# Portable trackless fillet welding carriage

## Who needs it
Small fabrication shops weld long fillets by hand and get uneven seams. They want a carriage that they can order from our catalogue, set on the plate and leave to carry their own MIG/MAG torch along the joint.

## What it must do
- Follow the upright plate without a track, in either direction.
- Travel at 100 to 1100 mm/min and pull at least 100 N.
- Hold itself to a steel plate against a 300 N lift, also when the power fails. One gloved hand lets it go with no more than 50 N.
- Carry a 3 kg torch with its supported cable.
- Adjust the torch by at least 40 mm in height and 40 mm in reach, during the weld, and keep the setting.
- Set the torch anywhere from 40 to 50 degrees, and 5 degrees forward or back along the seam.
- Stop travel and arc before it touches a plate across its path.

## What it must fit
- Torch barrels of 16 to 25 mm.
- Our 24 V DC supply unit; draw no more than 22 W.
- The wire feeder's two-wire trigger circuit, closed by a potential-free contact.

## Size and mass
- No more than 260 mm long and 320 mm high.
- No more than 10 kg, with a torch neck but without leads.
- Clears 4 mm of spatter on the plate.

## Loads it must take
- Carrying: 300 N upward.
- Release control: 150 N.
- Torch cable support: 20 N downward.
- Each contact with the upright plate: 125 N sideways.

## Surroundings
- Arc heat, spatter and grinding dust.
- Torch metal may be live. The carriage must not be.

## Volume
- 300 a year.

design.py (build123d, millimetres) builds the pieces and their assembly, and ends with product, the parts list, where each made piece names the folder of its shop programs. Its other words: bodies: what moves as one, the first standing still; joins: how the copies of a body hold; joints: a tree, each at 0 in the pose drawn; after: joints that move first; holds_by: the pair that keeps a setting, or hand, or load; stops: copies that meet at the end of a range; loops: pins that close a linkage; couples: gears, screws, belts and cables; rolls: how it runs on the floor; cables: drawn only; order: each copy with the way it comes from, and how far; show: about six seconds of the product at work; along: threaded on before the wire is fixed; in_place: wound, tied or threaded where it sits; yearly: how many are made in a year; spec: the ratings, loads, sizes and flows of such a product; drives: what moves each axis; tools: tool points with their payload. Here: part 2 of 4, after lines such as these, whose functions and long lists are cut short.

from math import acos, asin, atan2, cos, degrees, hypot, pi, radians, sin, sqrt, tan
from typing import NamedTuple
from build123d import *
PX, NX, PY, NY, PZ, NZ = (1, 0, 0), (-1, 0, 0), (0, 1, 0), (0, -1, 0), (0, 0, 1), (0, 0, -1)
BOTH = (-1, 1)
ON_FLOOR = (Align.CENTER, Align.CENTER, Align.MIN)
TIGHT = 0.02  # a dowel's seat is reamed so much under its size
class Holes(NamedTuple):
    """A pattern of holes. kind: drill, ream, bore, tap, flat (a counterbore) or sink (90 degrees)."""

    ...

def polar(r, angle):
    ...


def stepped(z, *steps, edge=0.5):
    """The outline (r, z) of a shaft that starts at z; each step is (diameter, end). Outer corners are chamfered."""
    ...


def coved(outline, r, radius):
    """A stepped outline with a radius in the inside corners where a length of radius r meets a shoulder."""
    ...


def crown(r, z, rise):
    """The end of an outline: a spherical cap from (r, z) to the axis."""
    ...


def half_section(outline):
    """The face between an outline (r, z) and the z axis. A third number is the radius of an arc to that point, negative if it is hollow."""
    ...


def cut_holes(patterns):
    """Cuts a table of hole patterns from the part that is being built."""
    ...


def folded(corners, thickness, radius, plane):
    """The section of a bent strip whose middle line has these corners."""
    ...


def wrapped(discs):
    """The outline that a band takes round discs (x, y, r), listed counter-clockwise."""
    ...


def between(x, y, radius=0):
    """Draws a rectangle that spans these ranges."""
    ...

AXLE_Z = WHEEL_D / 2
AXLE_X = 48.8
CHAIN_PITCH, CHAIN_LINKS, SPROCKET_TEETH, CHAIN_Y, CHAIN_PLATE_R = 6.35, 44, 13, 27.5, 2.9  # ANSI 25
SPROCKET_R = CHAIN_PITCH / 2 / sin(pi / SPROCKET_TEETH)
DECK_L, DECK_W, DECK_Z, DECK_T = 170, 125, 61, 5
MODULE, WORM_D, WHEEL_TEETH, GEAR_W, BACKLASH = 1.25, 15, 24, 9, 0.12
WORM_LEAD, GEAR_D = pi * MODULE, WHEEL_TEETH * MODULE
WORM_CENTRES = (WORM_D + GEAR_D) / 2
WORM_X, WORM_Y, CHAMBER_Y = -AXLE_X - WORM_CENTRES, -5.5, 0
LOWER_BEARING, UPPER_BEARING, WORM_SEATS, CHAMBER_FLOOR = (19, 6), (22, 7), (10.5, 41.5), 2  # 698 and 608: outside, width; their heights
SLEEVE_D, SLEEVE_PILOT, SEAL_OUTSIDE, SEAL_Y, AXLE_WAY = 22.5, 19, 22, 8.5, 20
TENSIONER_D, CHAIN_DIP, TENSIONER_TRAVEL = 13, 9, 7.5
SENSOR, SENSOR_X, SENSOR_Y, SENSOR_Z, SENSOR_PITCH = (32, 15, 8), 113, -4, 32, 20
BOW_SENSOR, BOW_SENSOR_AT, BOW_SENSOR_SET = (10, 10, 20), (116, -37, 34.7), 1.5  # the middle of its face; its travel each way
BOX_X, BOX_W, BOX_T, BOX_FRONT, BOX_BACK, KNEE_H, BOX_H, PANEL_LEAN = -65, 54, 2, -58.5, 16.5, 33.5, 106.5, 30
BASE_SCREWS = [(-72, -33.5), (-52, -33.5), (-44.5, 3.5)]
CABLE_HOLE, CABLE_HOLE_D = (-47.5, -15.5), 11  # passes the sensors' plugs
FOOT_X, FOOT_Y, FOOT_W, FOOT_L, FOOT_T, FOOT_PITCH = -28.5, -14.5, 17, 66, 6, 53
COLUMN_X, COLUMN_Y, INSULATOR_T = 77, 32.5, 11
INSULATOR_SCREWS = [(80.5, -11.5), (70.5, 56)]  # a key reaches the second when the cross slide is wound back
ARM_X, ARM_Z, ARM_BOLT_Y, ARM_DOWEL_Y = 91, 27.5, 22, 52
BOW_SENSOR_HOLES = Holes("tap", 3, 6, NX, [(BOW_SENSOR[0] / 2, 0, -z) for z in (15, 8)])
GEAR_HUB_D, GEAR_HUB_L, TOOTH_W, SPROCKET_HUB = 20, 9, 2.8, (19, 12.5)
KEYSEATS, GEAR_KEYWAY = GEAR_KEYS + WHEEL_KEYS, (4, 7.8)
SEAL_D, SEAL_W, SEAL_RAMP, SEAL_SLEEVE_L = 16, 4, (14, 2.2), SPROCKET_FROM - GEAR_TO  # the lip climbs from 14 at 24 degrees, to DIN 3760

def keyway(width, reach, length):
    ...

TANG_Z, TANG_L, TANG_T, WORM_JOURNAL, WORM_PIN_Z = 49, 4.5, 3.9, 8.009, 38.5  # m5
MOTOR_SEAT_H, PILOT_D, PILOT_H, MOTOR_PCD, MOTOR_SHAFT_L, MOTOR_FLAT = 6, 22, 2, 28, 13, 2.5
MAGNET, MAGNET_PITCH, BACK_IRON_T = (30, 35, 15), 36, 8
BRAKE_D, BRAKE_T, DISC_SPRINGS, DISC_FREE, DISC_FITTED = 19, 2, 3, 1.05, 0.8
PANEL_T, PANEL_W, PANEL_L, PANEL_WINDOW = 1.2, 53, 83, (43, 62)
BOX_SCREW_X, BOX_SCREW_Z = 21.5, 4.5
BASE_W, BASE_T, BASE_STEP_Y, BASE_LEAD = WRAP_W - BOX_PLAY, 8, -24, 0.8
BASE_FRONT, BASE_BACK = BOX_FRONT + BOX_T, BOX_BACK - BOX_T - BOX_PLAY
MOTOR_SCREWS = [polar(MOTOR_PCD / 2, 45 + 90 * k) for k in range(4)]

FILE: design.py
BASE_HOLES = {
    "motor pilot": Holes("bore", PILOT_D, PILOT_H + 0.2, NZ, [(WORM_X - BOX_X, WORM_Y, MOTOR_SEAT_H)], lead=0.3),
    "sleeve seat": Holes("bore", SLEEVE_PILOT, MOTOR_SEAT_H, NZ, [(WORM_X - BOX_X, WORM_Y, MOTOR_SEAT_H)], True),
    "sleeve's lead-in": Holes("sink", SLEEVE_PILOT + 0.6, 0, PZ, [(WORM_X - BOX_X, WORM_Y, 0)]),
    "motor screws": Holes("drill", 3.4, MOTOR_SEAT_H, PZ, [(WORM_X - BOX_X + x, WORM_Y + y, 0) for x, y in MOTOR_SCREWS], True),
    "countersinks": Holes("sink", 7, 0, PZ, [(WORM_X - BOX_X + x, WORM_Y + y, 0) for x, y in MOTOR_SCREWS]),
    "front deck screws": Holes("drill", 4.5, BASE_T, NZ, [(x - BOX_X, y, BASE_T) for x, y in BASE_SCREWS[:2]], True),
    "rear deck screw": Holes("drill", 4.5, MOTOR_SEAT_H, NZ, [(x - BOX_X, y, MOTOR_SEAT_H) for x, y in BASE_SCREWS[2:]], True),
    "cable way": Holes("drill", CABLE_HOLE_D, MOTOR_SEAT_H, NZ, [(CABLE_HOLE[0] - BOX_X, CABLE_HOLE[1], MOTOR_SEAT_H)], True),
    "box screws": Holes("tap", 3, 7.5, PY, [(s * BOX_SCREW_X, BASE_FRONT, BOX_SCREW_Z) for s in BOTH]),
}


def base_outline(back):
    """The base's plan, from its front as far as y = back."""
    with BuildSketch() as outline:
        add(between((-BASE_W / 2, BASE_W / 2), (BASE_FRONT, back)))
        chamfer(outline.vertices(), 1)
    return outline.sketch


def make_box_base(holes=BASE_HOLES):
    """The chamfers of its top edges lead the box down over it."""
    with BuildPart() as base:
        extrude(base_outline(BASE_BACK), MOTOR_SEAT_H)
        chamfer(base.edges().group_by(Axis.Z)[-1].sort_by(Axis.Y)[-1], BASE_LEAD)
        extrude(base_outline(BASE_STEP_Y), BASE_T)
        chamfer(base.edges().group_by(Axis.Z)[-1], BASE_LEAD)
        cut_holes(holes)
    return base.part


BOARD_W, BOARD_H, BOARD_T, BOARD_Z, STANDOFF_L = 47, 44, 1.6, 26, 4
BOARD_SCREWS = [(a * 19.5, b * 18) for a in BOTH for b in BOTH]
BOARD_NOTCH = (4.5, 10)  # for the sensors' leads, in the right edge
PLUGS = {"power": (-11.3, -18.2), "motor": (-8.6, 4), "stop": (-18, -6.2), "trigger": (11.3, -18.2), "encoder": (-17, 10.6),
         "left sensor": (7, -1.2), "right sensor": (7, -7.3), "panel": (-3.2, 18.6)}
BRACKET_T, BRACKET_FOOT = 1.5, 16


def make_board_bracket():
    """Origin: its heel."""
    t, top = BRACKET_T, BOARD_Z + BOARD_H / 2
    with BuildPart() as bracket:
        extrude(folded([(-BRACKET_FOOT, t / 2), (-t / 2, t / 2), (-t / 2, top)], t, t, Plane.YZ), BOARD_W / 2, both=True)
        with Locations([(x - BOX_X, y - BASE_STEP_Y) for x, y in BASE_SCREWS[:2]]):
            Hole(4.5 / 2, 2 * t)
        with Locations(*[Plane((x, 0, BOARD_Z + z), z_dir=PY) for x, z in BOARD_SCREWS]):
            Hole(4.2 / 2, 2 * t)
        with Locations((BOARD_W / 2, 0, BOARD_Z)):
            Box(2 * BOARD_NOTCH[0], 4 * t, BOARD_NOTCH[1], mode=Mode.SUBTRACT)
    return bracket.part


def make_control_board():
    with BuildPart() as board:
        with BuildSketch():
            Rectangle(BOARD_W, BOARD_H)
            with Locations((BOARD_W / 2, 0)):
                RectangleRounded(2 * BOARD_NOTCH[0], BOARD_NOTCH[1], 1, mode=Mode.SUBTRACT)
            with Locations(BOARD_SCREWS):
                Circle(3.2 / 2, mode=Mode.SUBTRACT)
        extrude(amount=BOARD_T)
    return board.part


# ---------------------------------------------------------------- carrying handle and cable support

UPRIGHT_X, UPRIGHT_Y, UPRIGHT_W, UPRIGHT_T, GRIP_Z, STUD_Z = -27.5, -19, 24, 6, 261, 200
UPRIGHT_OVER = 10.5  # its rounded end, over the grip's axis
CABLE_ARM_PIN = (-7, 17.9)  # from the stud: there a 4 mm pin stops the cable arm 30 degrees above level
FOOT_TOP = DECK_Z + FOOT_T
UPRIGHT_HOLES = {
    "stud": Holes("tap", 6, UPRIGHT_T, NZ, [(0, STUD_Z - FOOT_TOP, UPRIGHT_T)], True),
    "grip spindle": Holes("drill", 10.2, UPRIGHT_T, NZ, [(0, GRIP_Z - FOOT_TOP, UPRIGHT_T)], True, 0.5),
    "cable arm pin": Holes("ream", 4 - TIGHT, UPRIGHT_T, PZ, [(CABLE_ARM_PIN[0], STUD_Z - FOOT_TOP + CABLE_ARM_PIN[1], 0)], True, 0.3),
}
WELD_BEVEL = UPRIGHT_T - 1  # on the box's side, for a weld through the whole thickness, with a sealing run on the grip's side


def make_upright(holes=UPRIGHT_HOLES, bevel=WELD_BEVEL):
    straight = GRIP_Z + UPRIGHT_OVER - UPRIGHT_W / 2 - FOOT_TOP
    with BuildPart() as upright:
        with BuildSketch():
            Rectangle(UPRIGHT_W, straight, align=(Align.CENTER, Align.MIN))
            with Locations((0, straight)):
                Circle(UPRIGHT_W / 2)
        extrude(amount=UPRIGHT_T)
        if bevel:
            chamfer(upright.edges().filter_by(Axis.X).sort_by(Axis.Z)[0], bevel)
        cut_holes(holes)
    return upright.part


FOOT_SINK = 3
FOOT_HOLES = {
    "screws": Holes("drill", 5.5, FOOT_T, NZ, [(0, s * FOOT_PITCH / 2, FOOT_T) for s in BOTH], True),
    "counterbores": Holes("flat", 10, FOOT_SINK, NZ, [(0, s * FOOT_PITCH / 2, FOOT_T) for s in BOTH]),
}


def make_upright_foot(holes=FOOT_HOLES):
    with BuildPart() as foot:
        with BuildSketch():
            RectangleRounded(FOOT_W, FOOT_L, 1)
        extrude(amount=FOOT_T)
        cut_holes(holes)
    return foot.part


GRIP_L, GRIP_RECESS = 88, 2
GRIP = [(9, 0), (9.5, 0.5), (12.5, 55, 500), (12.5, GRIP_L - 3), (9.5, GRIP_L, 3)]
GRIP_HOLES = {
    "bore": Holes("drill", 14, GRIP_L, NZ, [(0, 0, GRIP_L)], True),
    "recess": Holes("flat", 18, GRIP_RECESS, NZ, [(0, 0, GRIP_L)]),
}


def make_grip():
    with BuildPart() as grip:
        revolve(half_section(GRIP), Axis.Z)
        cut_holes(GRIP_HOLES)
    return grip.part


SPINDLE_HEAD, SPINDLE_STUB, SPINDLE_SOCKET = GRIP_L - GRIP_RECESS + 0.3, UPRIGHT_T + 11, (5, 3)
SPINDLE_M, SPINDLE_D, SPINDLE_L, NECK_D, NECK_R, NECK_AT = 10, 10.14, SPINDLE_HEAD + 4, 7.8, 1.5, UPRIGHT_T + 0.6
SPINDLE_THREAD, SPINDLE_SHANK = (NECK_AT - s * sqrt(NECK_R**2 - (NECK_R - (d - NECK_D) / 2) ** 2) for s, d in zip(BOTH, (SPINDLE_M, SPINDLE_D)))
# A full shank with a radius bears in the upright; the thread's round relief lies beyond it. The nut takes 20 N m: its 12 kN keep the shoulder
# shut under 770 N on the grip, and load the neck with 320 MPa, where the quenched and tempered bar yields at 750.
SPINDLE = [*stepped(-SPINDLE_STUB, (SPINDLE_M, 0), edge=0.9)[:2], (SPINDLE_M / 2, -SPINDLE_THREAD), (NECK_D / 2, -NECK_AT, -NECK_R), (SPINDLE_D / 2, -SPINDLE_SHANK, -NECK_R),
           *coved(stepped(-SPINDLE_SHANK, (SPINDLE_D, 0), (13.9, SPINDLE_HEAD), (15.8, SPINDLE_L - 1.5), edge=0.3), SPINDLE_D / 2, 0.4)[2:-2],
           (7.9, SPINDLE_L - 1.5), (3.5, SPINDLE_L, 10)]
SPINDLE_HOLES = {"socket pilot": Holes("drill", 5, SPINDLE_SOCKET[1] + 1, NZ, [(0, 0, SPINDLE_L)])}


def make_grip_spindle():
    with BuildPart() as spindle:
        revolve(half_section(SPINDLE), Axis.Z)
        cut_holes(SPINDLE_HOLES)
        with BuildSketch(Plane.XY.offset(SPINDLE_L)):
            RegularPolygon(SPINDLE_SOCKET[0] / 2 + 0.02, 6, major_radius=False)
        extrude(amount=-SPINDLE_SOCKET[1], mode=Mode.SUBTRACT)
    return spindle.part


CABLE_ARM_L, CABLE_ARM_W, CABLE_ARM_T, CABLE_SLOT, CABLE_ARM_SET, CABLE_ARM_RISE, HOOK_AT = 150, 20, 6, (136, 7), 37, 15, 94


def make_cable_arm():
    with BuildPart() as arm:
        with BuildSketch():
            RectangleRounded(CABLE_ARM_L, CABLE_ARM_W, 2)
            RectangleRounded(*CABLE_SLOT, 1, mode=Mode.SUBTRACT)
        extrude(amount=CABLE_ARM_T)
    return arm.part


WASHER_L = 6
KNOB_WASHER = stepped(0, (17, WASHER_L))
KNOB_WASHER_HOLES = {"bore": Holes("drill", 6.4, WASHER_L, NZ, [(0, 0, WASHER_L)], True)}


def make_knob_washer():
    with BuildPart() as washer:
        revolve(half_section(KNOB_WASHER), Axis.Z)
        cut_holes(KNOB_WASHER_HOLES)
    return washer.part


BOSS_L, BOSS_STUD = 11, 15
HOOK_BOSS = stepped(-BOSS_STUD, (6, -2), (4.6, 0), (11, 8.5), (6, BOSS_L))


def make_hook_boss():
    with BuildPart() as boss:
        revolve(half_section(HOOK_BOSS), Axis.Z)
    return boss.part


HOOK_WIRE, HOOK_R, HOOK_BACK, HOOK_LEG, HOOK_BENDS, HOOK_TURN = 4, 15, 21, 3, (140, 172), 2


def make_cable_hook():
    """An open oval. Origin: the middle of its back."""
    y = HOOK_BACK / 2
    with BuildPart() as hook:
        with BuildLine() as wire:
            Line((0, -y), (0, y))
            for s, angle in zip(BOTH, HOOK_BENDS):
                bend = JernArc((0, s * y), (0, s), HOOK_R, -s * angle)
                PolarLine(bend @ 1, HOOK_LEG, s * (90 - angle))
        with BuildSketch(Plane(wire.wire() @ 0, z_dir=wire.wire() % 0)):
            Circle(HOOK_WIRE / 2)
        sweep(path=wire.wire())
    return hook.part


# ---------------------------------------------------------------- slides

SLIDE_L, SLIDE_W, SLIDE_T, SLIDE_STEP, SLIDE_GAP = 76, 44, 18, (3, 31), 1.5
POCKET_FROM, POCKET_TO, POCKET_W, POCKET_DEEP, POCKET_R = 3, 71, 39, 14.5, 3.2
SCREW_X, ROD_Y, ROD_D, SLIDER_L, SLIDER_W, SLIDER_T = 7.5, 13, 8, 18, 36.4, 14
ROD_BORE = ROD_D + 0.03  # the rods are h6 shafting as it is sold
GIB_T, GIB_W, GIB_L, GIB_HOLE = 0.8, 13, 64, 1.6  # takes up the slider's play on its rods
GIB_SCREWS = [(SCREW_X, (POCKET_FROM + POCKET_TO) / 2 + k * 14) for k in range(-2, 3)]
ROD_RECESS = (3, 7.6, 3)  # between centres, width, depth
BUSH_M, BUSH_PITCH = 11, 0.5  # DIN 13 fine thread; its core passes the lead screw's collar
STEP_SCREWS = [(s * 13.5, 12) for s in BOTH]
# The column stands on three screws and two dowels. 100 N on the lift knob pull 690 N from the front screw, or 290 from each rear one.
END_SCREWS, END_DOWELS = ([((POCKET_DEEP + SLIDE_T + SLIDE_STEP[0]) / 2, s * y) for s in BOTH] for y in (18, 8))
FRONT_SCREW, END_DOWEL = (6, 0), (3, 12)
END_BOSS, BOSS_ROOM = (5.5, 4.5), (8.5, 5.2)  # the front screw's boss in the pocket, and the sliders' notch for it: radius, height
LIFT_SET, CROSS_SET = 22, 39  # where the carriage stands along each slide
CROSS_Y, CROSS_Z = 77, 104.5
COLUMN_Z = DECK_Z + INSULATOR_T
SLIDE_HOLES = {
    "rod seats": Holes("ream", ROD_BORE, POCKET_FROM, PZ, [(SCREW_X, s * ROD_Y, 0) for s in BOTH], True, 0.3),
    "end screws": Holes("tap", 4, 9.5, PZ, [(x, y, 0) for x, y in END_SCREWS]),
    "front screw": Holes("tap", 5, POCKET_FROM + END_BOSS[1], PZ, [(*FRONT_SCREW, 0)], True),
    "end dowels": Holes("ream", END_DOWEL[0] - TIGHT, END_DOWEL[1] / 2, PZ, [(x, y, 0) for x, y in END_DOWELS], lead=0.3),
    "bush seat": Holes("tap", BUSH_M, SLIDE_L - POCKET_TO, NZ, [(SCREW_X, 0, SLIDE_L)], True, 0.3, BUSH_PITCH),
    "rod screws": Holes("drill", 4.5, SLIDE_L - POCKET_TO, NZ, [(SCREW_X, s * ROD_Y, SLIDE_L) for s in BOTH], True),
    "step screws": Holes("tap", 4, SLIDE_T + SLIDE_STEP[0] - POCKET_DEEP, NX, [(SLIDE_T + SLIDE_STEP[0], y, z) for y, z in STEP_SCREWS], True),
    "gib screws": Holes("tap", 3, (SLIDE_W - POCKET_W) / 2, NY, [(x, SLIDE_W / 2, z) for x, z in GIB_SCREWS], True),
}


def make_slide_body(holes=SLIDE_HOLES):
    """Origin: the middle of the open face's lower edge."""
    corner = (Align.MIN, Align.CENTER, Align.MIN)
    with BuildPart() as body:
        Box(SLIDE_T, SLIDE_W, SLIDE_L, align=corner)
        Box(SLIDE_T + SLIDE_STEP[0], SLIDE_W, SLIDE_STEP[1], align=corner)
        with BuildSketch(Plane.YZ) as pocket:
            with Locations((0, (POCKET_FROM + POCKET_TO) / 2)):
                RectangleRounded(POCKET_W, POCKET_TO - POCKET_FROM, POCKET_R)
            with Locations((0, POCKET_FROM + END_BOSS[1] - END_BOSS[0])):
                Circle(END_BOSS[0], mode=Mode.SUBTRACT)
            fillet(pocket.vertices().group_by(Axis.Y)[0].sort_by(Axis.X)[1:3], POCKET_R)
        extrude(amount=POCKET_DEEP, mode=Mode.SUBTRACT)
        with BuildSketch(Plane.XY.offset(SLIDE_L)):
            with Locations([(SCREW_X + ROD_RECESS[0] / 2, s * ROD_Y) for s in BOTH]):
                SlotCenterToCenter(*ROD_RECESS[:2])
        extrude(amount=-ROD_RECESS[2], mode=Mode.SUBTRACT)
        cut_holes(holes)
    return body.part


CROSS_OFFSET = (CROSS_Y - CROSS_SET - COLUMN_Y, CROSS_Z - COLUMN_Z - LIFT_SET)
NUT_X, CARRIAGE_X = SCREW_X + SLIDE_GAP / 2, SLIDER_T + SLIDE_GAP / 2
NUT_L, NOTCH_AT = SLIDER_L - BOSS_ROOM[1] + 1.2, SLIDER_L / 2 + BOSS_ROOM[0] - BOSS_ROOM[1]
CARRIAGE_HOLES = {
    "lift rods": Holes("ream", ROD_BORE, SLIDER_L, PZ, [(NUT_X, s * ROD_Y, -SLIDER_L / 2) for s in BOTH], True, 0.3),
    "lift screw": Holes("tap", 8, NUT_L, PZ, [(NUT_X, 0, SLIDER_L / 2 - NUT_L)], True),
    "cross rods": Holes("ream", ROD_BORE, SLIDER_L, NY, [(-NUT_X, CROSS_OFFSET[0] + SLIDER_L / 2, CROSS_OFFSET[1] + s * ROD_Y) for s in BOTH], True, 0.3),
    "cross screw": Holes("tap", 8, NUT_L, NY, [(-NUT_X, CROSS_OFFSET[0] - SLIDER_L / 2 + NUT_L, CROSS_OFFSET[1])], True),
}


def make_cross_carriage(holes=CARRIAGE_HOLES):
    """The sliders and nuts of both slides, back to back in one piece."""
    with BuildPart() as carriage:
        with BuildSketch(Plane.YZ):
            RectangleRounded(SLIDER_W, SLIDER_L, 2.6)
            with Locations((0, -NOTCH_AT)):
                Circle(BOSS_ROOM[0], mode=Mode.SUBTRACT)
        extrude(amount=CARRIAGE_X)
        with BuildSketch(Plane.YZ):
            with Locations(CROSS_OFFSET):
                RectangleRounded(SLIDER_L, SLIDER_W, 2.6)
                with Locations((NOTCH_AT, 0)):
                    Circle(BOSS_ROOM[0], mode=Mode.SUBTRACT)
        extrude(amount=-CARRIAGE_X)
        cut_holes(holes)
    return carriage.part


REACH_STOP, REACH_STOP_X = (SLIDER_W - 0.2, 9, 13.5), 0.5  # width, length, thickness; how deep it lies in the pocket
REACH_STOP_HOLES = {
    "rods": Holes("ream", ROD_BORE, REACH_STOP[1], PZ, [(SCREW_X - REACH_STOP_X, s * ROD_Y, -REACH_STOP[1] / 2) for s in BOTH], True),
    "room for the lead screw": Holes("drill", 9, REACH_STOP[1], PZ, [(SCREW_X - REACH_STOP_X, 0, -REACH_STOP[1] / 2)], True),
}


def make_reach_stop(holes=REACH_STOP_HOLES):
    """Lies in the end of the cross slide's pocket, and keeps a live torch neck off the earthed shield."""
    with BuildPart() as stop:
        with BuildSketch(Plane.YZ):
            RectangleRounded(*REACH_STOP[:2], 2.6)
            with Locations((0, BOSS_ROOM[1] - BOSS_ROOM[0] - REACH_STOP[1] / 2)):
                Circle(BOSS_ROOM[0], mode=Mode.SUBTRACT)
        extrude(amount=REACH_STOP[2])
        cut_holes(holes)
    return stop.part


def make_gib():
    """The set screws' points stand in its holes. Its x and y are the slide's x and z."""
    with BuildPart() as gib:
        with BuildSketch():
            with Locations(GIB_SCREWS[2]):
                RectangleRounded(GIB_W, GIB_L, 1)
            with Locations(GIB_SCREWS):
                Circle(GIB_HOLE / 2, mode=Mode.SUBTRACT)
        extrude(amount=GIB_T)
    return gib.part


ROD = stepped(0, (ROD_D, POCKET_TO))
ROD_HOLES = {"screw": Holes("tap", 4, 9.5, NZ, [(0, 0, POCKET_TO)])}


def make_guide_rod():
    with BuildPart() as rod:
        revolve(half_section(ROD), Axis.Z)
        cut_holes(ROD_HOLES)
    return rod.part


BUSH_SPIGOT, BUSH_L = 3.5, 6  # screwed in with thread lock: it takes the screw's thrust at both stops
BUSH_THREAD, BUSH_RELIEF_D, SPANNER_PITCH = (-BUSH_SPIGOT, -0.9), 10.3, 11  # two holes for a face spanner lie under the knob
BUSH = stepped(BUSH_THREAD[0], (BUSH_M, BUSH_THREAD[1]), (BUSH_RELIEF_D, 0), (16, BUSH_L))
BUSH_HOLES = {
    "journal": Holes("ream", 6, BUSH_SPIGOT + BUSH_L, PZ, [(0, 0, -BUSH_SPIGOT)], True, 0.4),
    "spanner": Holes("drill", 2, 3, NZ, [(0, s * SPANNER_PITCH / 2, BUSH_L) for s in BOTH]),
}


def make_screw_bush():
    with BuildPart() as bush:
        revolve(half_section(BUSH), Axis.Z)
        cut_holes(BUSH_HOLES)
    return bush.part


KNOB_AT, KNOB_SCREW_Z = SLIDE_L + BUSH_L + 0.05, 9.5
LEAD_THREAD, KNOB_THREAD = (POCKET_FROM + BOSS_ROOM[1], POCKET_TO - 2.3), (KNOB_AT, KNOB_AT + 12)
LEAD_SCREW = stepped(LEAD_THREAD[0], (8, LEAD_THREAD[1]), (6.2, POCKET_TO + 0.2), (10, SLIDE_L - BUSH_SPIGOT - 0.05),
                     (5.96, KNOB_AT - 2), (4.6, KNOB_AT), (6, KNOB_THREAD[1]), edge=0.4)
LEAD_SQUARE, LEAD_SQUARE_L = 4.6, 5  # the knob is run down to the bush and locked on the nearest flat


def make_lead_screw():
    with BuildPart() as screw:
        revolve(half_section(LEAD_SCREW), Axis.Z)
        with BuildSketch(Plane.XY.offset(KNOB_THREAD[1])):
            Circle(LEAD_SQUARE)
            Rectangle(LEAD_SQUARE, LEAD_SQUARE, mode=Mode.SUBTRACT)
        extrude(amount=-LEAD_SQUARE_L, mode=Mode.SUBTRACT)
    return screw.part


KNOB_R, KNOB_HUB_R, KNOB_RIM, KNOB_H, LOBES, LOBE_H, KNOB_HOLLOW = 17.5, 7.5, 16, 27, 8, 1.1, (14, 7)
FLUTE_W, FLUTE_ARC = 6.2, 10
KNOB = [(KNOB_HUB_R - 0.5, 0), (KNOB_HUB_R, 0.5), (KNOB_HUB_R, KNOB_RIM), (KNOB_R - 0.5, KNOB_RIM), (KNOB_R, KNOB_RIM + 0.5),
        (KNOB_R, KNOB_H - 2.8), *crown(KNOB_R - 1.8, KNOB_H - 1, 1)]
KNOB_HOLES = {
    "thread": Holes("tap", 6, 14, PZ, [(0, 0, 0)]),
    "set screw": Holes("tap", 4, 5.5, NX, [(KNOB_HUB_R, 0, KNOB_SCREW_Z)], True),
}


def make_lobed_knob(holes=KNOB_HOLES):
    with BuildPart() as knob:
        revolve(half_section(KNOB), Axis.Z)
        with BuildSketch(Plane.XY.offset(KNOB_RIM)):
            Circle(KNOB_HOLLOW[0])
            Circle(KNOB_HUB_R, mode=Mode.SUBTRACT)
        extrude(amount=KNOB_HOLLOW[1], mode=Mode.SUBTRACT)
        fillet(knob.edges(Select.LAST).group_by(Axis.Z)[-1], 1.5)
        with BuildSketch(Plane.XY.offset(KNOB_RIM)):
            for k in range(LOBES):
                SlotArc(Edge.make_circle(KNOB_R - LOBE_H + FLUTE_W / 2, start_angle=0, end_angle=FLUTE_ARC).rotate(Axis.Z, 360 * k / LOBES), FLUTE_W)
        extrude(amount=KNOB_H, mode=Mode.SUBTRACT)
        cut_holes(holes)
    return knob.part


INSULATOR_X, INSULATOR_Y, INSULATOR_BORES = (55, 99.5), (-23.5, 63), (6, 7)
COUNTERBORE_D, PLUG_L = 10.5, 3  # soft plugs cover the earthed screw under the live cross slide, and the live one over the deck
INSULATOR_HOLES = {
    "deck screws": Holes("drill", 5.5, INSULATOR_T, NZ, [(x - COLUMN_X, y - COLUMN_Y, INSULATOR_T) for x, y in INSULATOR_SCREWS], True),
    **{side + " counterbore": Holes("flat", COUNTERBORE_D, deep, NZ, [(x - COLUMN_X, y - COLUMN_Y, INSULATOR_T)])
       for side, deep, (x, y) in zip(("front", "rear"), INSULATOR_BORES, INSULATOR_SCREWS)},
    "column screws": Holes("drill", 4.5, INSULATOR_T, NZ, [(x, y, INSULATOR_T) for x, y in END_SCREWS], True),
    "front column screw": Holes("drill", 5.5, INSULATOR_T, NZ, [(*FRONT_SCREW, INSULATOR_T)], True),
    "its counterbore": Holes("flat", COUNTERBORE_D, INSULATOR_BORES[1], PZ, [(*FRONT_SCREW, 0)]),
    "dowels": Holes("ream", END_DOWEL[0] + 0.03, INSULATOR_T, NZ, [(x, y, INSULATOR_T) for x, y in END_DOWELS], True, 0.3),
}


def make_insulator(holes=INSULATOR_HOLES):
    """No screw reaches from the column to the deck. Origin: under the column's."""
    with BuildPart() as plate:
        with BuildSketch():
            with Locations((sum(INSULATOR_X) / 2 - COLUMN_X, sum(INSULATOR_Y) / 2 - COLUMN_Y)):
                RectangleRounded(INSULATOR_X[1] - INSULATOR_X[0], INSULATOR_Y[1] - INSULATOR_Y[0], 1)
        extrude(amount=INSULATOR_T)
        cut_holes(holes)
    return plate.part


# ---------------------------------------------------------------- torch bracket and clamp

TILT_X, TILT_Y, TILT_Z = COLUMN_X - SLIDE_GAP - SLIDE_T - SLIDE_STEP[0], 31, 110
TORCH_ANGLE, MIDDLE_ANGLE, TILT_SWING = 40, 45, 10  # the torch tilts from 35 to 55 degrees
RUNNING_SWING = 8  # each way along the seam, until the jaws' post meets its hole in the clamp block
ANGLE_W, ANGLE_ARM_T, ANGLE_Y, ANGLE_Z = 18, 9.5, (-9, 29.8, CROSS_Y - TILT_Y), (-25, 15.5)
LOCK_X, LOCK_T, LOCK_KNEE, LOCK_SCREW = -ANGLE_W / 2, 2.5, 20, (-4, 27)
# The tilt lock is a split clamp: the knob draws up a shoe that hinges behind the journal. 1.5 N m on the knob hold 7 N m.
JOURNAL_D, JOURNAL_AT, SHOE_PIN = 18, (13.5, -9), (22.5, -20.5)  # y and z in the bracket
SHOE_W, SHOE_Y, SHOE_TOP, SHOE_ROOM = 12, (-5, 26.3), -15, (2, 0.6)  # room at its ends and over it
STOP_PIN_D, STOP_PIN_L, STOP_PIN_OUT = 4, 16, 15  # stands out of the journal into a slot of the bracket
STOP_SLOT = (2 * ((STOP_PIN_OUT - 0.4) * sin(radians(TILT_SWING)) + STOP_PIN_D / 2 * cos(radians(TILT_SWING))), STOP_PIN_D + 0.5)
ANGLE_SCREWS = [(CROSS_Y - z - TILT_Y, CROSS_Z + y - TILT_Z) for y, z in STEP_SCREWS]
ANGLE_HOLES = {
    "journal": Holes("ream", JOURNAL_D, ANGLE_W, PX, [(-ANGLE_W, *JOURNAL_AT)], True, 0.4),
    "shoe pin": Holes("ream", 5 - TIGHT, ANGLE_W, PX, [(-ANGLE_W, *SHOE_PIN)], True, 0.3),
    "slide screws": Holes("drill", 4.5, ANGLE_ARM_T, PX, [(-ANGLE_ARM_T, y, z) for y, z in ANGLE_SCREWS], True),
    "counterbores": Holes("flat", 8, 4.5, PX, [(-ANGLE_ARM_T, y, z) for y, z in ANGLE_SCREWS]),
    "lock stud": Holes("drill", 6.6, ANGLE_Z[1] - SHOE_TOP, NZ, [(LOCK_X, 0, ANGLE_Z[1])], True),
    "lock plate screw": Holes("tap", 3, 5, NZ, [(*LOCK_SCREW, ANGLE_Z[1])]),
    "grease port": Holes("tap", 3, 5, PY, [(-3.5, ANGLE_Y[0], 12)]),  # blind: the lock runs dry
}


def shoe_pocket():
    return between((LOCK_X - SHOE_W / 2 - 0.1, LOCK_X + SHOE_W / 2 + 0.1), (SHOE_Y[0] - SHOE_ROOM[0], SHOE_Y[1] + SHOE_ROOM[0]), 2.2)


def stop_slot():
    with BuildSketch() as slot:
        with Locations((LOCK_X, JOURNAL_AT[0])):
            SlotOverall(*STOP_SLOT, rotation=90)
    return slot.sketch


def make_angle_bracket(holes=ANGLE_HOLES):
    """Origin: under the lock knob, in the face that lies on the cross slide."""
    front, knee, back = ANGLE_Y
    with BuildPart() as bracket:
        with BuildSketch(Plane.XY.offset(ANGLE_Z[0])):
            Polygon((0, front), (0, back), (-ANGLE_ARM_T, back), (-ANGLE_ARM_T, knee), (-ANGLE_W, knee), (-ANGLE_W, front), align=None)
        extrude(amount=ANGLE_Z[1] - ANGLE_Z[0])
        extrude(Pos(0, 0, SHOE_TOP + SHOE_ROOM[1]) * shoe_pocket(), -ANGLE_W, mode=Mode.SUBTRACT)
        extrude(Pos(0, 0, ANGLE_Z[1]) * stop_slot(), JOURNAL_AT[1] + JOURNAL_D / 2 - 1.5 - ANGLE_Z[1], mode=Mode.SUBTRACT)
        cut_holes(holes)
    return bracket.part


def make_lock_plate():
    front, tail = ANGLE_Y[0], 2 * LOCK_SCREW[0]
    with BuildPart() as plate:
        with BuildSketch() as plan:
            Polygon((0, front), (0, LOCK_SCREW[1] + 4.5), (tail, LOCK_SCREW[1] + 4.5), (tail, LOCK_KNEE), (-ANGLE_W, LOCK_KNEE), (-ANGLE_W, front), align=None)
            fillet(plan.vertices(), 1)
            for place, d in (((LOCK_X, 0), 6.6), (LOCK_SCREW, 3.4)):
                with Locations(place):
                    Circle(d / 2, mode=Mode.SUBTRACT)
        extrude(amount=LOCK_T)
    return plate.part


SHOE_HOLES = {
    "pin": Holes("ream", 5.03, SHOE_W, NZ, [(*SHOE_PIN, SHOE_W)], True, 0.3),
    "lock stud": Holes("tap", 6, SHOE_TOP - ANGLE_Z[0], PY, [(0, ANGLE_Z[0], SHOE_W / 2)], True),
}


def make_lock_shoe(holes=SHOE_HOLES):
    """Its x and y are the bracket's y and z."""
    with BuildPart() as shoe:
        with BuildSketch():
            add(between(SHOE_Y, (ANGLE_Z[0], SHOE_TOP), 1))
            with Locations(JOURNAL_AT):
                Circle(JOURNAL_D / 2, mode=Mode.SUBTRACT)
        extrude(amount=SHOE_W)
        cut_holes(holes)
    return shoe.part


# The clamp's pieces have z along the jaws' pivot and y along the torch, toward the weld.
BLOCK_W, BLOCK_H, BLOCK_FRONT, BLOCK_REAR, POST_Y, POST_D, BLOCK_GAP = 15, 22, -8.5, 27, 16, 6, 2.5
PIVOT_X, BLOCK_SHOULDER = TILT_X - ANGLE_W - BLOCK_GAP - BLOCK_W / 2, (BLOCK_W / 2 + BLOCK_GAP - 0.1, 5)  # the shoulder's x, and its front
JOURNAL = Vector(0, *JOURNAL_AT).rotate(Axis.X, TORCH_ANGLE)
JOURNAL_END, STOP_PIN_WAY = BLOCK_SHOULDER[0] + ANGLE_W - 0.4, Vector(PZ).rotate(Axis.X, MIDDLE_ANGLE)
STOP_PIN_SEAT = JOURNAL + (TILT_X + LOCK_X - PIVOT_X, 0, 0) + STOP_PIN_WAY * JOURNAL_D / 2
BLOCK_HOLES = {
    "tilt stop": Holes("bore", STOP_PIN_D - TIGHT, STOP_PIN_L - STOP_PIN_OUT + JOURNAL_D / 2, tuple(-STOP_PIN_WAY), [tuple(STOP_PIN_SEAT)]),  # the pin stands on its floor
    "pivot screw": Holes("drill", 5.2, BLOCK_H, NZ, [(0, 0, BLOCK_H / 2)], True),
    "room for the post": Holes("drill", 10.5, BLOCK_H, NZ, [(0, POST_Y, BLOCK_H / 2)], True),
}


def make_clamp_block(holes=BLOCK_HOLES):
    """In one piece with the journal on which the torch tilts."""
    with BuildPart() as block:
        with BuildSketch():
            add(between((-BLOCK_W / 2, BLOCK_W / 2), (BLOCK_FRONT, BLOCK_REAR)))
            add(between((0, BLOCK_SHOULDER[0]), (BLOCK_SHOULDER[1], BLOCK_REAR)))
        extrude(amount=BLOCK_H / 2, both=True)
        with BuildSketch(Plane.YZ):
            with Locations((JOURNAL.Y, JOURNAL.Z)):
                Circle(JOURNAL_D / 2 - 0.03)
        extrude(amount=JOURNAL_END)
        chamfer(block.faces().sort_by(Axis.X)[-1].edges(), 0.25)
        cut_holes(holes)
    return block.part


CAP_T, UPPER_T, LOWER_T, LUG_T = 5, 6, 10, 7
CAP_HOLES = {"pivot screw": Holes("tap", 5, CAP_T, NZ, [(0, 0, CAP_T)], True)}


def make_clamp_cap(holes=CAP_HOLES):
    with BuildPart() as cap:
        with BuildSketch():
            RectangleRounded(BLOCK_W, -2 * BLOCK_FRONT, 0.5)
        extrude(amount=CAP_T)
        cut_holes(holes)
    return cap.part


TORCH_X, TORCH_Z, TORCH_D, THUMB_Y, SADDLE_SCREW_Y = -22.5, -2.5, 16, -3.5, 5
TROUGH_W, TROUGH_DEEP, JAW_END, JAW_REAR, JAW_STEP = 17.4, 5, -35, 10, -9

JAW_DISCS = [(0, 0, BLOCK_W / 2), (0, POST_Y, 5)]
UPPER_HOLES = {
    "post screw": Holes("tap", 4, UPPER_T, NZ, [(0, POST_Y, UPPER_T)], True),
    "thumb screw": Holes("tap", 6, UPPER_T, NZ, [(TORCH_X, THUMB_Y, UPPER_T)], True),
}


def make_upper_jaw(holes=UPPER_HOLES):
    with BuildPart() as jaw:
        with BuildSketch():
            add(wrapped([*JAW_DISCS, (TORCH_X, THUMB_Y, 6.5)]))
            Circle(5.2 / 2, mode=Mode.SUBTRACT)
        extrude(amount=UPPER_T)
        cut_holes(holes)
    return jaw.part


LOWER_HOLES = {
    "pivot screw": Holes("drill", 5.2, LUG_T, NZ, [(0, 0, 0)], True),
    "post screw": Holes("drill", 4.2, LUG_T, NZ, [(0, POST_Y, 0)], True),
    "saddle screw": Holes("drill", 4.5, LOWER_T - TROUGH_DEEP, NZ, [(TORCH_X, SADDLE_SCREW_Y, -TROUGH_DEEP)], True),
}


def make_lower_jaw(holes=LOWER_HOLES):
    """Torches of 21 to 25 lie on the trough's edges; those of 16 to 20 on the saddle."""
    with BuildPart() as jaw:
        with BuildSketch():
            add(wrapped(JAW_DISCS))
            with Locations((JAW_END / 2, (BLOCK_FRONT + JAW_REAR) / 2)):
                RectangleRounded(-JAW_END, JAW_REAR - BLOCK_FRONT, 1.5)
            offset(amount=3.2)
            offset(amount=-3.2)
        extrude(amount=-LOWER_T)
        with Locations((JAW_STEP, 0, -LUG_T)):
            Box(40, 60, LOWER_T, align=(Align.MIN, Align.CENTER, Align.MAX), mode=Mode.SUBTRACT)
        with Locations((TORCH_X, 0, 0)):
            Box(TROUGH_W, 60, 2 * TROUGH_DEEP, mode=Mode.SUBTRACT)
        cut_holes(holes)
    return jaw.part


SADDLE_W, SADDLE_H, SADDLE_FLOOR = TROUGH_W - 0.2, 8.5, 5
SADDLE_APEX = TORCH_Z + BLOCK_H / 2 + TROUGH_DEEP - TORCH_D / sqrt(2)
SADDLE_HOLES = {"screw": Holes("tap", 4, SADDLE_FLOOR, NZ, [(0, SADDLE_SCREW_Y, SADDLE_FLOOR)], True)}


def make_torch_saddle(holes=SADDLE_HOLES):
    with BuildPart() as saddle:
        with Locations((0, (BLOCK_FRONT + JAW_REAR) / 2)):
            Box(SADDLE_W, JAW_REAR - BLOCK_FRONT, SADDLE_H, align=ON_FLOOR)
        with BuildSketch(Plane.XZ):
            Polygon(*[(s * (z - SADDLE_APEX), z) for s, z in ((-1, SADDLE_FLOOR), (1, SADDLE_FLOOR), (1, SADDLE_H), (-1, SADDLE_H))], align=None)
        extrude(amount=20, both=True, mode=Mode.SUBTRACT)
        cut_holes(holes)
    return saddle.part


POST = stepped(-BLOCK_H / 2, (POST_D, BLOCK_H / 2), edge=0)
POST_HOLES = {"bore": Holes("drill", 4.2, BLOCK_H, NZ, [(0, 0, BLOCK_H / 2)], True)}


def make_jaw_post():
    with BuildPart() as post:
        revolve(half_section(POST), Axis.Z)
        cut_holes(POST_HOLES)
    return post.part


# so that the thread reaches right through the jaw
THUMB_THREAD, THUMB_HEAD, THUMB_D, THUMB_FLUTES, THUMB_FLUTE = 11.5, (14.5, 24.5), 18, 16, (3, 0.7)
THUMB_SCREW = stepped(0, (6, THUMB_THREAD), (4.6, THUMB_THREAD + 2), (11, THUMB_HEAD[0]), (THUMB_D, THUMB_HEAD[1]), edge=0.6)
THUMB_FLUTE_R = THUMB_D / 2 + THUMB_FLUTE[0] / 2 - THUMB_FLUTE[1]


def make_thumb_screw():
    with BuildPart() as screw:
        revolve(half_section(THUMB_SCREW), Axis.Z)
        with BuildSketch(Plane.XY.offset(THUMB_HEAD[0])):
            with PolarLocations(THUMB_FLUTE_R, THUMB_FLUTES):
                Circle(THUMB_FLUTE[0] / 2)
        extrude(amount=THUMB_HEAD[1], mode=Mode.SUBTRACT)
    return screw.part


# ---------------------------------------------------------------- guide arms

BAR_L, BAR_H, BAR_T, BAR_SLOT, SPACER_T, ARM_WASHER_T = 128, 15, 6, (-124, -11, 6.2), 3, 6
ARM_REACH = (120, 110)  # the trailing and the leading arm's end


def make_guide_bar():
    """Origin: its outer end."""
    with BuildPart() as bar:
        with BuildSketch():
            Rectangle(BAR_L, BAR_H, align=(Align.MAX, Align.CENTER))
            with Locations(((BAR_SLOT[0] + BAR_SLOT[1]) / 2, 0)):
                SlotOverall(BAR_SLOT[1] - BAR_SLOT[0], BAR_SLOT[2], mode=Mode.SUBTRACT)
        extrude(amount=BAR_T / 2, both=True)
    return bar.part


def make_arm_spacer():
    with BuildPart() as spacer:
        with BuildSketch():
            add(between((-15, ARM_DOWEL_Y - ARM_BOLT_Y + 8), (-BAR_H / 2, BAR_H / 2), 2))
            for x, d in ((0, 6.2), (ARM_DOWEL_Y - ARM_BOLT_Y, 6.2)):
                with Locations((x, 0)):
                    Circle(d / 2, mode=Mode.SUBTRACT)
        extrude(amount=SPACER_T / 2, both=True)
    return spacer.part


TAB_W, TAB_T, TAB_Y, TAB_SCREW_Y = 14, 5, (-9.5, 17.5), 12
TAB_HOLES = {"mount screw": Holes("tap", 5, TAB_T, NZ, [(0, TAB_SCREW_Y, TAB_T)], True)}


def make_guide_tab(holes=TAB_HOLES):
    with BuildPart() as tab:
        with BuildSketch():
            with Locations((0, sum(TAB_Y) / 2)):
                RectangleRounded(TAB_W - 0.2, TAB_Y[1] - TAB_Y[0], 1)
        extrude(amount=TAB_T)
        cut_holes(holes)
    return tab.part


MOUNT_T, MOUNT_H, MOUNT_FLANGE, MOUNT_FLANGE_FROM, MOUNT_FOOT, MOUNT_DROP, MOUNT_SLOT = 2, 35, 7.5, 5.5, (14, 20), 8.5, (13, 23, 5.5)  # the slot's top keeps the roller guard 5.5 over the plate
ROLLER_OUT = 13.5


def make_roller_mount():
    """A slotted channel with a foot. Origin: its heel; z points to the carriage."""
    t, x = MOUNT_T, TAB_W / 2 + 1.5 * MOUNT_T
    with BuildPart() as mount:
        channel = folded([(-x, MOUNT_FLANGE), (-x, t / 2), (x, t / 2), (x, MOUNT_FLANGE)], t, t, Plane.XZ.offset(-MOUNT_H))
        extrude(channel, MOUNT_H - MOUNT_FLANGE_FROM, dir=NY)
        extrude(folded([(MOUNT_H, t / 2), (t / 2, t / 2), (t / 2, -MOUNT_FOOT[1])], t, t, Plane.YZ), MOUNT_FOOT[0] / 2, both=True)
        with BuildSketch():
            SlotCenterPoint((0, (MOUNT_SLOT[0] + MOUNT_SLOT[1]) / 2), (0, MOUNT_SLOT[1]), MOUNT_SLOT[2])
        extrude(amount=t, mode=Mode.SUBTRACT)
        with Locations(Plane((0, 0, -ROLLER_OUT), z_dir=PY)):
            Hole(5.2 / 2, 2 * t)
    return mount.part


HOOD_T, HOOD_W, HOOD_H, HOOD_LIP, HOOD_Y = 1.5, 28, 14.5, 7, (-11, 8)


def make_roller_guard():
    """Origin: on the roller's axis, under its top."""
    t = HOOD_T
    half = [(HOOD_W / 2 - t / 2, t / 2), (HOOD_W / 2 - t / 2, 1.5 * t - HOOD_H), (HOOD_W / 2 - HOOD_LIP, 1.5 * t - HOOD_H)]
    with BuildPart() as guard:
        extrude(folded([(-x, z) for x, z in half[::-1]] + half, t, t, Plane.XZ.offset(-HOOD_Y[0])), HOOD_Y[1] - HOOD_Y[0], dir=PY)
        Hole(5.2 / 2, 2 * t)
    return guard.part


ROLLER_D, ROLLER_H, PIN_SHOULDER, PIN_HEAD, PIN_STUD, PIN_AF = 22, 8, 8.4, 2.5, 10, 9
ROLLER = stepped(0, (ROLLER_D, ROLLER_H), edge=0.8)
ROLLER_HOLES = {"bore": Holes("ream", 8, ROLLER_H, NZ, [(0, 0, ROLLER_H)], True, 0.3)}
ROLLER_PIN = stepped(-PIN_SHOULDER - PIN_HEAD, (11, -PIN_SHOULDER), (7.94, 0), (3.9, 1.6), (5, PIN_STUD), edge=0.3)


def make_guide_roller():
    with BuildPart() as roller:
        revolve(half_section(ROLLER), Axis.Z)
        cut_holes(ROLLER_HOLES)
    return roller.part


def make_roller_pin():
    with BuildPart() as pin:
        revolve(half_section(ROLLER_PIN), Axis.Z)
        with Locations([(s * (PIN_AF / 2 + 5), 0, -PIN_SHOULDER) for s in BOTH]):
            Box(10, 12, PIN_HEAD, align=(Align.CENTER, Align.CENTER, Align.MAX), mode=Mode.SUBTRACT)
    return pin.part


# ---------------------------------------------------------------- standard parts

KEY_AF = {3: 2.5, 4: 3, 5: 4, 6: 5}
HEX_AF = {5: 8, 6: 10, 7: 10, 10: 16, 12: 14}


def shank(d, length):
    return [(0.38 * d, -length), (d / 2, 0.12 * d - length), (d / 2, 0)]


def socket_screw(outline, across, depth):
    with BuildPart() as screw:
        revolve(half_section(outline), Axis.Z)
        with BuildSketch(Plane.XY.offset(outline[-1][1])):
            RegularPolygon(across / 2, 6, major_radius=False)
        extrude(amount=-depth, mode=Mode.SUBTRACT)
    return screw.part


def cap_screw(d, length):
    r = {4: 3.5, 5: 4.25}[d]
    return socket_screw([*shank(d, length), (r, 0), (r, 0.9 * d), (0.9 * r, d)], KEY_AF[d], 0.55 * d)


def button_screw(d, length):
    return socket_screw([*shank(d, length), (0.95 * d, 0), (0.95 * d, 0.08 * d), (0.38 * d, 0.55 * d, 1.1 * d)], KEY_AF[d] * 0.8, 0.33 * d)


def sunk_screw(d, length):
    return socket_screw([*shank(d, length)[:2], (d / 2, -0.62 * d), (1.12 * d, 0)], KEY_AF[d] * 0.8, 0.44 * d)


def set_screw(d, length):
    return socket_screw(shank(d, length), d / 2, 0.45 * d)


def threaded_rod(d, length):
    with BuildPart() as rod:
        revolve(half_section(stepped(-length, (d, 0), edge=0.1 * d)), Axis.Z)
    return rod.part


def pan_screw(d, length):
    with BuildPart() as screw:
        revolve(half_section([*shank(d, length), (2.8, 0), (2.8, 1), (1.6, 2.4, 2.4)]), Axis.Z)
        with Locations(Pos(0, 0, 2.4), Pos(0, 0, 2.4) * Rot(Z=90)):
            Box(3, 0.6, 2.6, mode=Mode.SUBTRACT)
    return screw.part


def hexagon(across, height):
    """A hexagon with chamfered corners, standing on z = 0."""
    r, c = across / 2, min(0.062 * across, height / 4)
    with BuildPart() as prism:
        with BuildSketch():
            RegularPolygon(r, 6, major_radius=False)
        extrude(amount=height)
        revolve(half_section([(0.99 * r, 0), (1.16 * r, c), (1.16 * r, height - c), (0.99 * r, height)]), Axis.Z, mode=Mode.INTERSECT)
    return prism.part


def hex_bolt(d, length):
    with BuildPart() as bolt:
        add(hexagon(HEX_AF[d], 4))
        revolve(half_section(shank(d, length)), Axis.Z)
    return bolt.part


def nut(d, height, collar=0):
    with BuildPart() as part:
        add(hexagon(HEX_AF[d], height))
        if collar:
            revolve(half_section([(0.75 * d, height), (0.64 * d, height + collar)]), Axis.Z)
        Hole(d / 2, 2 * height)
    return part.part


def dome_nut(d):
    r = 0.475 * HEX_AF[d]
    with BuildPart() as part:
        add(hexagon(HEX_AF[d], 0.8 * d))
        revolve(half_section([(r, 0.8 * d), (r, 2 * d - r), (0, 2 * d, r)]), Axis.Z)
        Hole(d / 2, 1.2 * d)
    return part.part


CAP_NUT_THREAD = 7


def make_cap_nut():
    with BuildPart() as part:
        add(hexagon(HEX_AF[6], 8.3))
        revolve(half_section(crown(4.5, 8.3, 0.7)), Axis.Z)
        Hole(6 / 2, CAP_NUT_THREAD)
    return part.part


def ring(bore, outline):
    with BuildPart() as part:
        revolve(half_section(outline), Axis.Z)
        Hole(bore / 2, 100)
    return part.part


def washer(bore, d, t):
    return ring(bore, [(d / 2, 0), (d / 2, t)])


def dowel(d, length):
    with BuildPart() as pin:
        revolve(half_section(stepped(0, (d, length), edge=0.1 * d)), Axis.Z)
    return pin.part


def parallel_key(length, width):
    with BuildPart() as key:
        with BuildSketch(Plane.YZ):
            SlotOverall(length, width, rotation=90)
        extrude(amount=width)
    return key.part


def bearing_inner(bore, d, width):
    with BuildPart() as part:
        add(washer(bore, d, width))
        chamfer(part.edges().filter_by(GeomType.CIRCLE).group_by(SortBy.RADIUS)[0], 0.3)
    return part.part


def make_gib_screw():
    return socket_screw([(0.375, -3), (1.5, -1.875), (1.5, 0)], 1.5, 1.2)


def make_toothed_washer():
    with BuildPart() as part:
        add(washer(6.4, 12, 0.6))
        with PolarLocations(6, 14):
            Box(2, 0.9, 2, mode=Mode.SUBTRACT)
    return part.part


# ---------------------------------------------------------------- bought units

ROLLER_R, CHAIN_INSIDE, CHAIN_OUTSIDE = 1.65, 3.2, 7.6


def make_sprocket():
    with BuildPart() as sprocket:
        with BuildSketch():
            Circle(SPROCKET_R + 1.5)
            with PolarLocations(SPROCKET_R, SPROCKET_TEETH):
                add(wrapped([(0, 0, ROLLER_R + 0.1), (3, 0, ROLLER_R + 1.5)]), mode=Mode.SUBTRACT)
        extrude(amount=TOOTH_W / 2, both=True)
        Cylinder(SPROCKET_HUB[0] / 2, SPROCKET_HUB[1], align=(Align.CENTER, Align.CENTER, Align.MAX))
        Hole(12 / 2, SPROCKET_HUB[1])
        keyway(*GEAR_KEYWAY, SPROCKET_HUB[1])
    return sprocket.part


def chain_pins():
    """From the middle of the lower run, round the right sprocket, to the tensioner, and back round the left one."""
    seated = [Vector(AXLE_X, 0) + polar(SPROCKET_R, k * 360 / SPROCKET_TEETH) for k in range(-3, 5)]
    under, over, run = Vector(0, seated[0].Y), Vector(0, SPROCKET_R - CHAIN_DIP), (CHAIN_LINKS // 2 - len(seated)) // 2
    half = [under + (seated[0] - under) * k / (run + 1) for k in range(run + 1)] + seated + [seated[-1] + (over - seated[-1]) * k / run for k in range(1, run + 1)]
    return half + [Vector(-pin.X, pin.Y) for pin in half[-2:0:-1]]


def make_chain():
    pins = chain_pins()
    with BuildPart() as chain:
        with BuildSketch():
            for a, b in zip(pins, pins[1:] + pins[:1]):
                SlotArc(Edge.make_line(a, b), 4)
            with Locations(pins):
                Circle(CHAIN_PLATE_R)
        extrude(amount=CHAIN_OUTSIDE / 2, both=True)
        Box(DECK_L, DECK_W, CHAIN_INSIDE, mode=Mode.SUBTRACT)
        with Locations(pins):
            Cylinder(ROLLER_R, CHAIN_INSIDE)
    return chain.part


# A catalogue worm set: a hardened and ground worm, and a bronze wheel hobbed to it with a throat. 4.5 N m press its flanks with 280 MPa.
WORM_TIP, WORM_ROOT, WORM_L, PRESSURE_ANGLE = WORM_D / 2 + MODULE, WORM_D / 2 - 1.25 * MODULE, 16, 20
WORM = stepped(WORM_SEATS[0] + LOWER_BEARING[1] - AXLE_Z, (11.4, -WORM_L / 2), (2 * WORM_TIP, WORM_L / 2), (11.8, WORM_SEATS[1] - 0.05 - AXLE_Z), edge=0.3)
THROAT_R, GEAR_R, FLANK_SLOPE = WORM_D / 2 - MODULE, GEAR_D / 2 + 1.5 * MODULE, tan(radians(PRESSURE_ANGLE))


def worm_gap(r):
    """The axial width of the worm's groove at a radius."""
    return WORM_LEAD / 2 + 2 * (r - WORM_D / 2) * FLANK_SLOPE


def make_worm():
    """Single start, right hand. Origin: level with the axle."""
    out = WORM_TIP + 0.3
    with BuildSketch(Plane.XZ) as gap:
        Polygon(*[(r, s * worm_gap(r) / 2) for r, s in ((WORM_ROOT, -1), (out, -1), (out, 1), (WORM_ROOT, 1))], align=None)
    turn = Solid.sweep(gap.sketch.face(), Helix(WORM_LEAD, WORM_LEAD, WORM_D / 2), is_frenet=True)
    with BuildPart() as worm:
        revolve(half_section(WORM), Axis.Z)
        for k in range(-3, 3):
            with Locations((0, 0, k * WORM_LEAD)):
                add(turn, mode=Mode.SUBTRACT)
        Hole(8 / 2, WORM_L)
        with Locations(Plane((0, 0, WORM_PIN_Z - AXLE_Z), z_dir=PY)):
            Hole(3 / 2, WORM_D)
    return worm.part


def hobbed(side, reach, z):
    """The point of the wheel's flank that the hob cuts so far from its own axis, in the wheel's section at z."""
    r = hypot(reach, z)
    flank = side * (WORM_LEAD - worm_gap(r) + BACKLASH) / 2 + WORM_LEAD * atan2(z, reach) / (2 * pi)
    contact = (reach - WORM_D / 2) / (side * FLANK_SLOPE * reach / r + WORM_LEAD * z / (2 * pi * r * r))
    return Vector(WORM_CENTRES - reach, contact).rotate(Axis.Z, degrees(2 * (flank - contact) / GEAR_D))


def tooth_gap(z):
    deepest, least = sqrt((WORM_TIP + MODULE / 4) ** 2 - z * z), WORM_D / 2 - 1.2 * MODULE
    flanks = [[hobbed(side, deepest + (least - deepest) * k / 5, z) for k in range(6)] for side in BOTH]
    roots = [points[0].normalized() * (WORM_CENTRES - deepest - 0.1) for points in flanks]
    with BuildSketch(Plane.XY.offset(z)) as gap:
        with BuildLine():
            Polyline(flanks[1][0], *roots[::-1], flanks[0][0])
            Polyline(flanks[0][-1], (GEAR_R + MODULE, 0), flanks[1][-1])
            for points in flanks:
                Spline(*points)
        make_face()
    return gap.sketch


def make_worm_wheel():
    half, rim = GEAR_W / 2, sqrt(THROAT_R**2 - (WORM_CENTRES - GEAR_R) ** 2)
    with BuildPart() as gap:
        loft([tooth_gap((half + 0.2) * k / 2) for k in range(-2, 3)])
    with BuildPart() as wheel:
        revolve(half_section([(GEAR_R, -half), (GEAR_R, -rim), (GEAR_R, rim, -THROAT_R), (GEAR_R, half)]), Axis.Z)
        with PolarLocations(0, WHEEL_TEETH, start_angle=180 / WHEEL_TEETH):
            add(gap.part, mode=Mode.SUBTRACT)
        Cylinder(GEAR_HUB_D / 2, half + GEAR_HUB_L, align=(Align.CENTER, Align.CENTER, Align.MAX))
        Hole(12 / 2, GEAR_W + GEAR_HUB_L)
        keyway(*GEAR_KEYWAY, GEAR_W + GEAR_HUB_L)
    return wheel.part


def sealed_outer(inner, face, outline):
    """A bearing's outer ring, with the seals that lie 0.3 below its faces."""
    with BuildPart() as part:
        add(ring(inner + 0.1, outline))
        with Locations((0, 0, 0), (0, 0, outline[-1][1])):
            Cylinder(face / 2, 0.6, mode=Mode.SUBTRACT)
    return part.part


def make_lip_seal():
    with BuildPart() as seal:
        add(ring(SEAL_D, stepped(0, (SEAL_OUTSIDE + 0.2, SEAL_W), edge=0.4)))
        with BuildSketch():
            Circle(SEAL_OUTSIDE / 2 - 0.9)
            Circle(SEAL_D / 2 + 0.8, mode=Mode.SUBTRACT)
        extrude(amount=SEAL_W - 1, mode=Mode.SUBTRACT)
    return seal.part


def make_insulator_plug():
    with BuildPart() as plug:
        revolve(half_section(stepped(0, (COUNTERBORE_D + 0.4, PLUG_L), edge=0.4)), Axis.Z)
    return plug.part


def make_disc_spring():
    """As fitted; its bore's edge is the high one."""
    t, rise = 0.6, DISC_FITTED - 0.6
    with BuildPart() as spring:
        with BuildSketch(Plane.XZ):
            Polygon((8, 0), (8, t), (4.1, rise + t), (4.1, rise), align=None)
        revolve(axis=Axis.Z)
    return spring.part


GEARHEAD_L, MOTOR_L, ENCODER_L = 25, 42, 6
MOTOR_HOLES = Holes("tap", 3, 6, PZ, [(x, y, 0) for x, y in MOTOR_SCREWS])


def make_gearmotor():
    top = GEARHEAD_L + MOTOR_L
    with BuildPart() as motor:
        revolve(half_section(stepped(-PILOT_H, (PILOT_D - 0.04, 0), (36, GEARHEAD_L), (35, top), (24, top + ENCODER_L))), Axis.Z)
        Hole(6.04 / 2, 12)
        cut_holes({"screws": MOTOR_HOLES})
    return motor.part


def make_gearmotor_shaft():
    with BuildPart() as shaft:
        revolve(half_section(stepped(-MOTOR_SHAFT_L, (5.99, 11.9))), Axis.Z)
        with Locations((MOTOR_FLAT + 1, 0, -MOTOR_SHAFT_L)):
            Box(2, 6, 10, align=ON_FLOOR, mode=Mode.SUBTRACT)
    return shaft.part


def make_magnet():
    with BuildPart() as block:
        Box(*MAGNET, align=(Align.CENTER, Align.MIN, Align.MAX))
    return block.part


def make_cable_bush():
    """Slit along one side, so that it goes over the leads."""
    r, top = CABLE_HOLE_D / 2, DECK_T + MOTOR_SEAT_H
    with BuildPart() as bush:
        add(ring(CABLE_HOLE_D - 2, [(r - 0.2, -1.4), (r + 0.4, -0.1), (r - 0.05, -0.1), (r - 0.05, top), (r + 1.2, top), (r + 1.2, top + 1)]))
        with Locations((r, 0, 0)):
            Box(r, 1.5, 3 * top, mode=Mode.SUBTRACT)
    return bush.part


SENSOR_HOLES = Holes("tap", 3, 6, PZ, [(s * SENSOR_PITCH / 2, 0, 0) for s in BOTH])


def make_stop_sensor():
    """Origin: in its back."""
    with BuildPart() as sensor:
        Box(*SENSOR, align=ON_FLOOR)
        chamfer(sensor.faces().sort_by(Axis.Z)[-1].edges(), 0.5)
        cut_holes({"screws": SENSOR_HOLES._replace(kind="flat")})
    return sensor.part


def make_bow_sensor():
    """Origin: in its face."""
    with BuildPart() as sensor:
        Box(*BOW_SENSOR, align=(Align.CENTER, Align.CENTER, Align.MAX))
        chamfer(sensor.faces().sort_by(Axis.Z)[-1].edges(), 0.5)
        cut_holes({"screws": BOW_SENSOR_HOLES._replace(kind="flat")})
    return sensor.part


BAT_LEAN, TOGGLE_TURNS = 12, (180, 0, 90)  # direction, arc, stop


def make_toggle_switch():
    """Origin: on the shoulder that meets the panel's back."""
    with BuildPart() as switch:
        with Locations((0, 0, -5)):
            Box(13, 11.5, 10)
        with Locations([(x, y, -11.75) for x in (-4.7, 0, 4.7) for y in (-2.4, 2.4)]):
            Box(0.8, 2, 3.5)
        Cylinder(3, 6, align=ON_FLOOR)
        with Locations((0, 0, 6)):
            Hole(4.6 / 2, 1.5)
        with Locations(Location((0, 0, 3), (0, BAT_LEAN, 0))):
            add(Solid.revolve(half_section([(1.5, 0), (2.1, 11), (0, 13.1, 2.1)]).face(), 360, Axis.Z))
    return switch.part


POT_BUSH, POT_SHAFT, SPEED_KNOB_AT, SPEED_KNOB_H, KNOB_CAP = 6, 15, PANEL_T + 0.6, 18.8, (9.5, 0.6)


def make_potentiometer():
    with BuildPart() as pot:
        revolve(half_section([(8.2, -9), (8.2, 0), (3.5, 0), (3.5, POT_BUSH)]), Axis.Z)
        with Locations([(x, -10, -3) for x in (-5, 0, 5)]):
            Box(1.5, 8, 0.6)
        Hole(6.04 / 2, POT_BUSH)
    return pot.part


def make_potentiometer_shaft():
    with BuildPart() as shaft:
        revolve(half_section(stepped(-POT_BUSH + 0.05, (6, POT_SHAFT))), Axis.Z)
        with Locations((0, -3, POT_SHAFT)):
            Box(6, 3, 14, mode=Mode.SUBTRACT)
    return shaft.part


def make_speed_knob():
    with BuildPart() as knob:
        revolve(half_section([(9, 0), (9, 3), (8.3, 3.5), (8, 11), (6.2, 12), (6, SPEED_KNOB_H - 0.8), (5.2, SPEED_KNOB_H)]), Axis.Z)
        with BuildSketch(Plane.XY.offset(4)):
            with PolarLocations(8.5, 20):
                Circle(0.9)
        extrude(amount=9, mode=Mode.SUBTRACT)
        Hole(12.4 / 2, 4.5)
        with BuildSketch():
            Circle(3)
            with Locations((0, -3)):
                Rectangle(6, 3, mode=Mode.SUBTRACT)
        extrude(amount=POT_SHAFT - SPEED_KNOB_AT, mode=Mode.SUBTRACT)
        Hole(6.2 / 2, 6.4)
        with Locations((0, 0, SPEED_KNOB_H)):
            Hole(KNOB_CAP[0] / 2, KNOB_CAP[1])
    return knob.part


def make_speed_knob_cap():
    with BuildPart() as cap:
        revolve(half_section([(KNOB_CAP[0] / 2, -KNOB_CAP[1]), *crown(KNOB_CAP[0] / 2, -0.2, 0.3)]), Axis.Z)
    return cap.part


def make_lamp():
    with BuildPart() as lamp:
        revolve(half_section([(2, -8), (2, -4), (2.5, -4), (2.5, PANEL_T), (3.3, PANEL_T), (3.3, PANEL_T + 0.6), (1.9, PANEL_T + 0.6), (0, PANEL_T + 2.5, 1.9)]), Axis.Z)
    return lamp.part


def panel_socket(pins):
    """GX12, origin on the wall's outer face."""
    with BuildPart() as socket:
        revolve(half_section([(4, -11), (4, -7), (6, -7), (6, 0), (7.5, 0), (7.5, 1.5), (6, 2), (6, 7)]), Axis.Z)
        with Locations((0, 0, 7)):
            Hole(9.6 / 2, 6.5)
        with Locations((0, 0, 0.5)):
            with PolarLocations(2.2, pins, start_angle=90):
                Cylinder(0.6, 5, align=ON_FLOOR)
            with Locations((0, -9.6 / 2)):  # the key that clocks the plug
                Cylinder(0.8, 6, align=ON_FLOOR)
    return socket.part


STAR_R, STAR_THREAD = 12.5, 11


def make_star_knob():
    with BuildPart() as knob:
        with BuildSketch(Plane.XY.offset(6.5)) as star:
            Circle(9.5)
            with PolarLocations(STAR_R - 3.2, 7, start_angle=180):
                Circle(3.2)
            fillet(star.vertices(), 1.2)
        extrude(amount=8.5)
        fillet(knob.faces().sort_by(Axis.Z)[-1].edges(), 1)
        Cylinder(6, 6.5, align=ON_FLOOR)
        Hole(3, STAR_THREAD)
    return knob.part


BOW_L, BOW_REACH, BOW_H, BOW_GAP, BOW_FLOOR = 112, 32.5, 17, (77, 26), 11
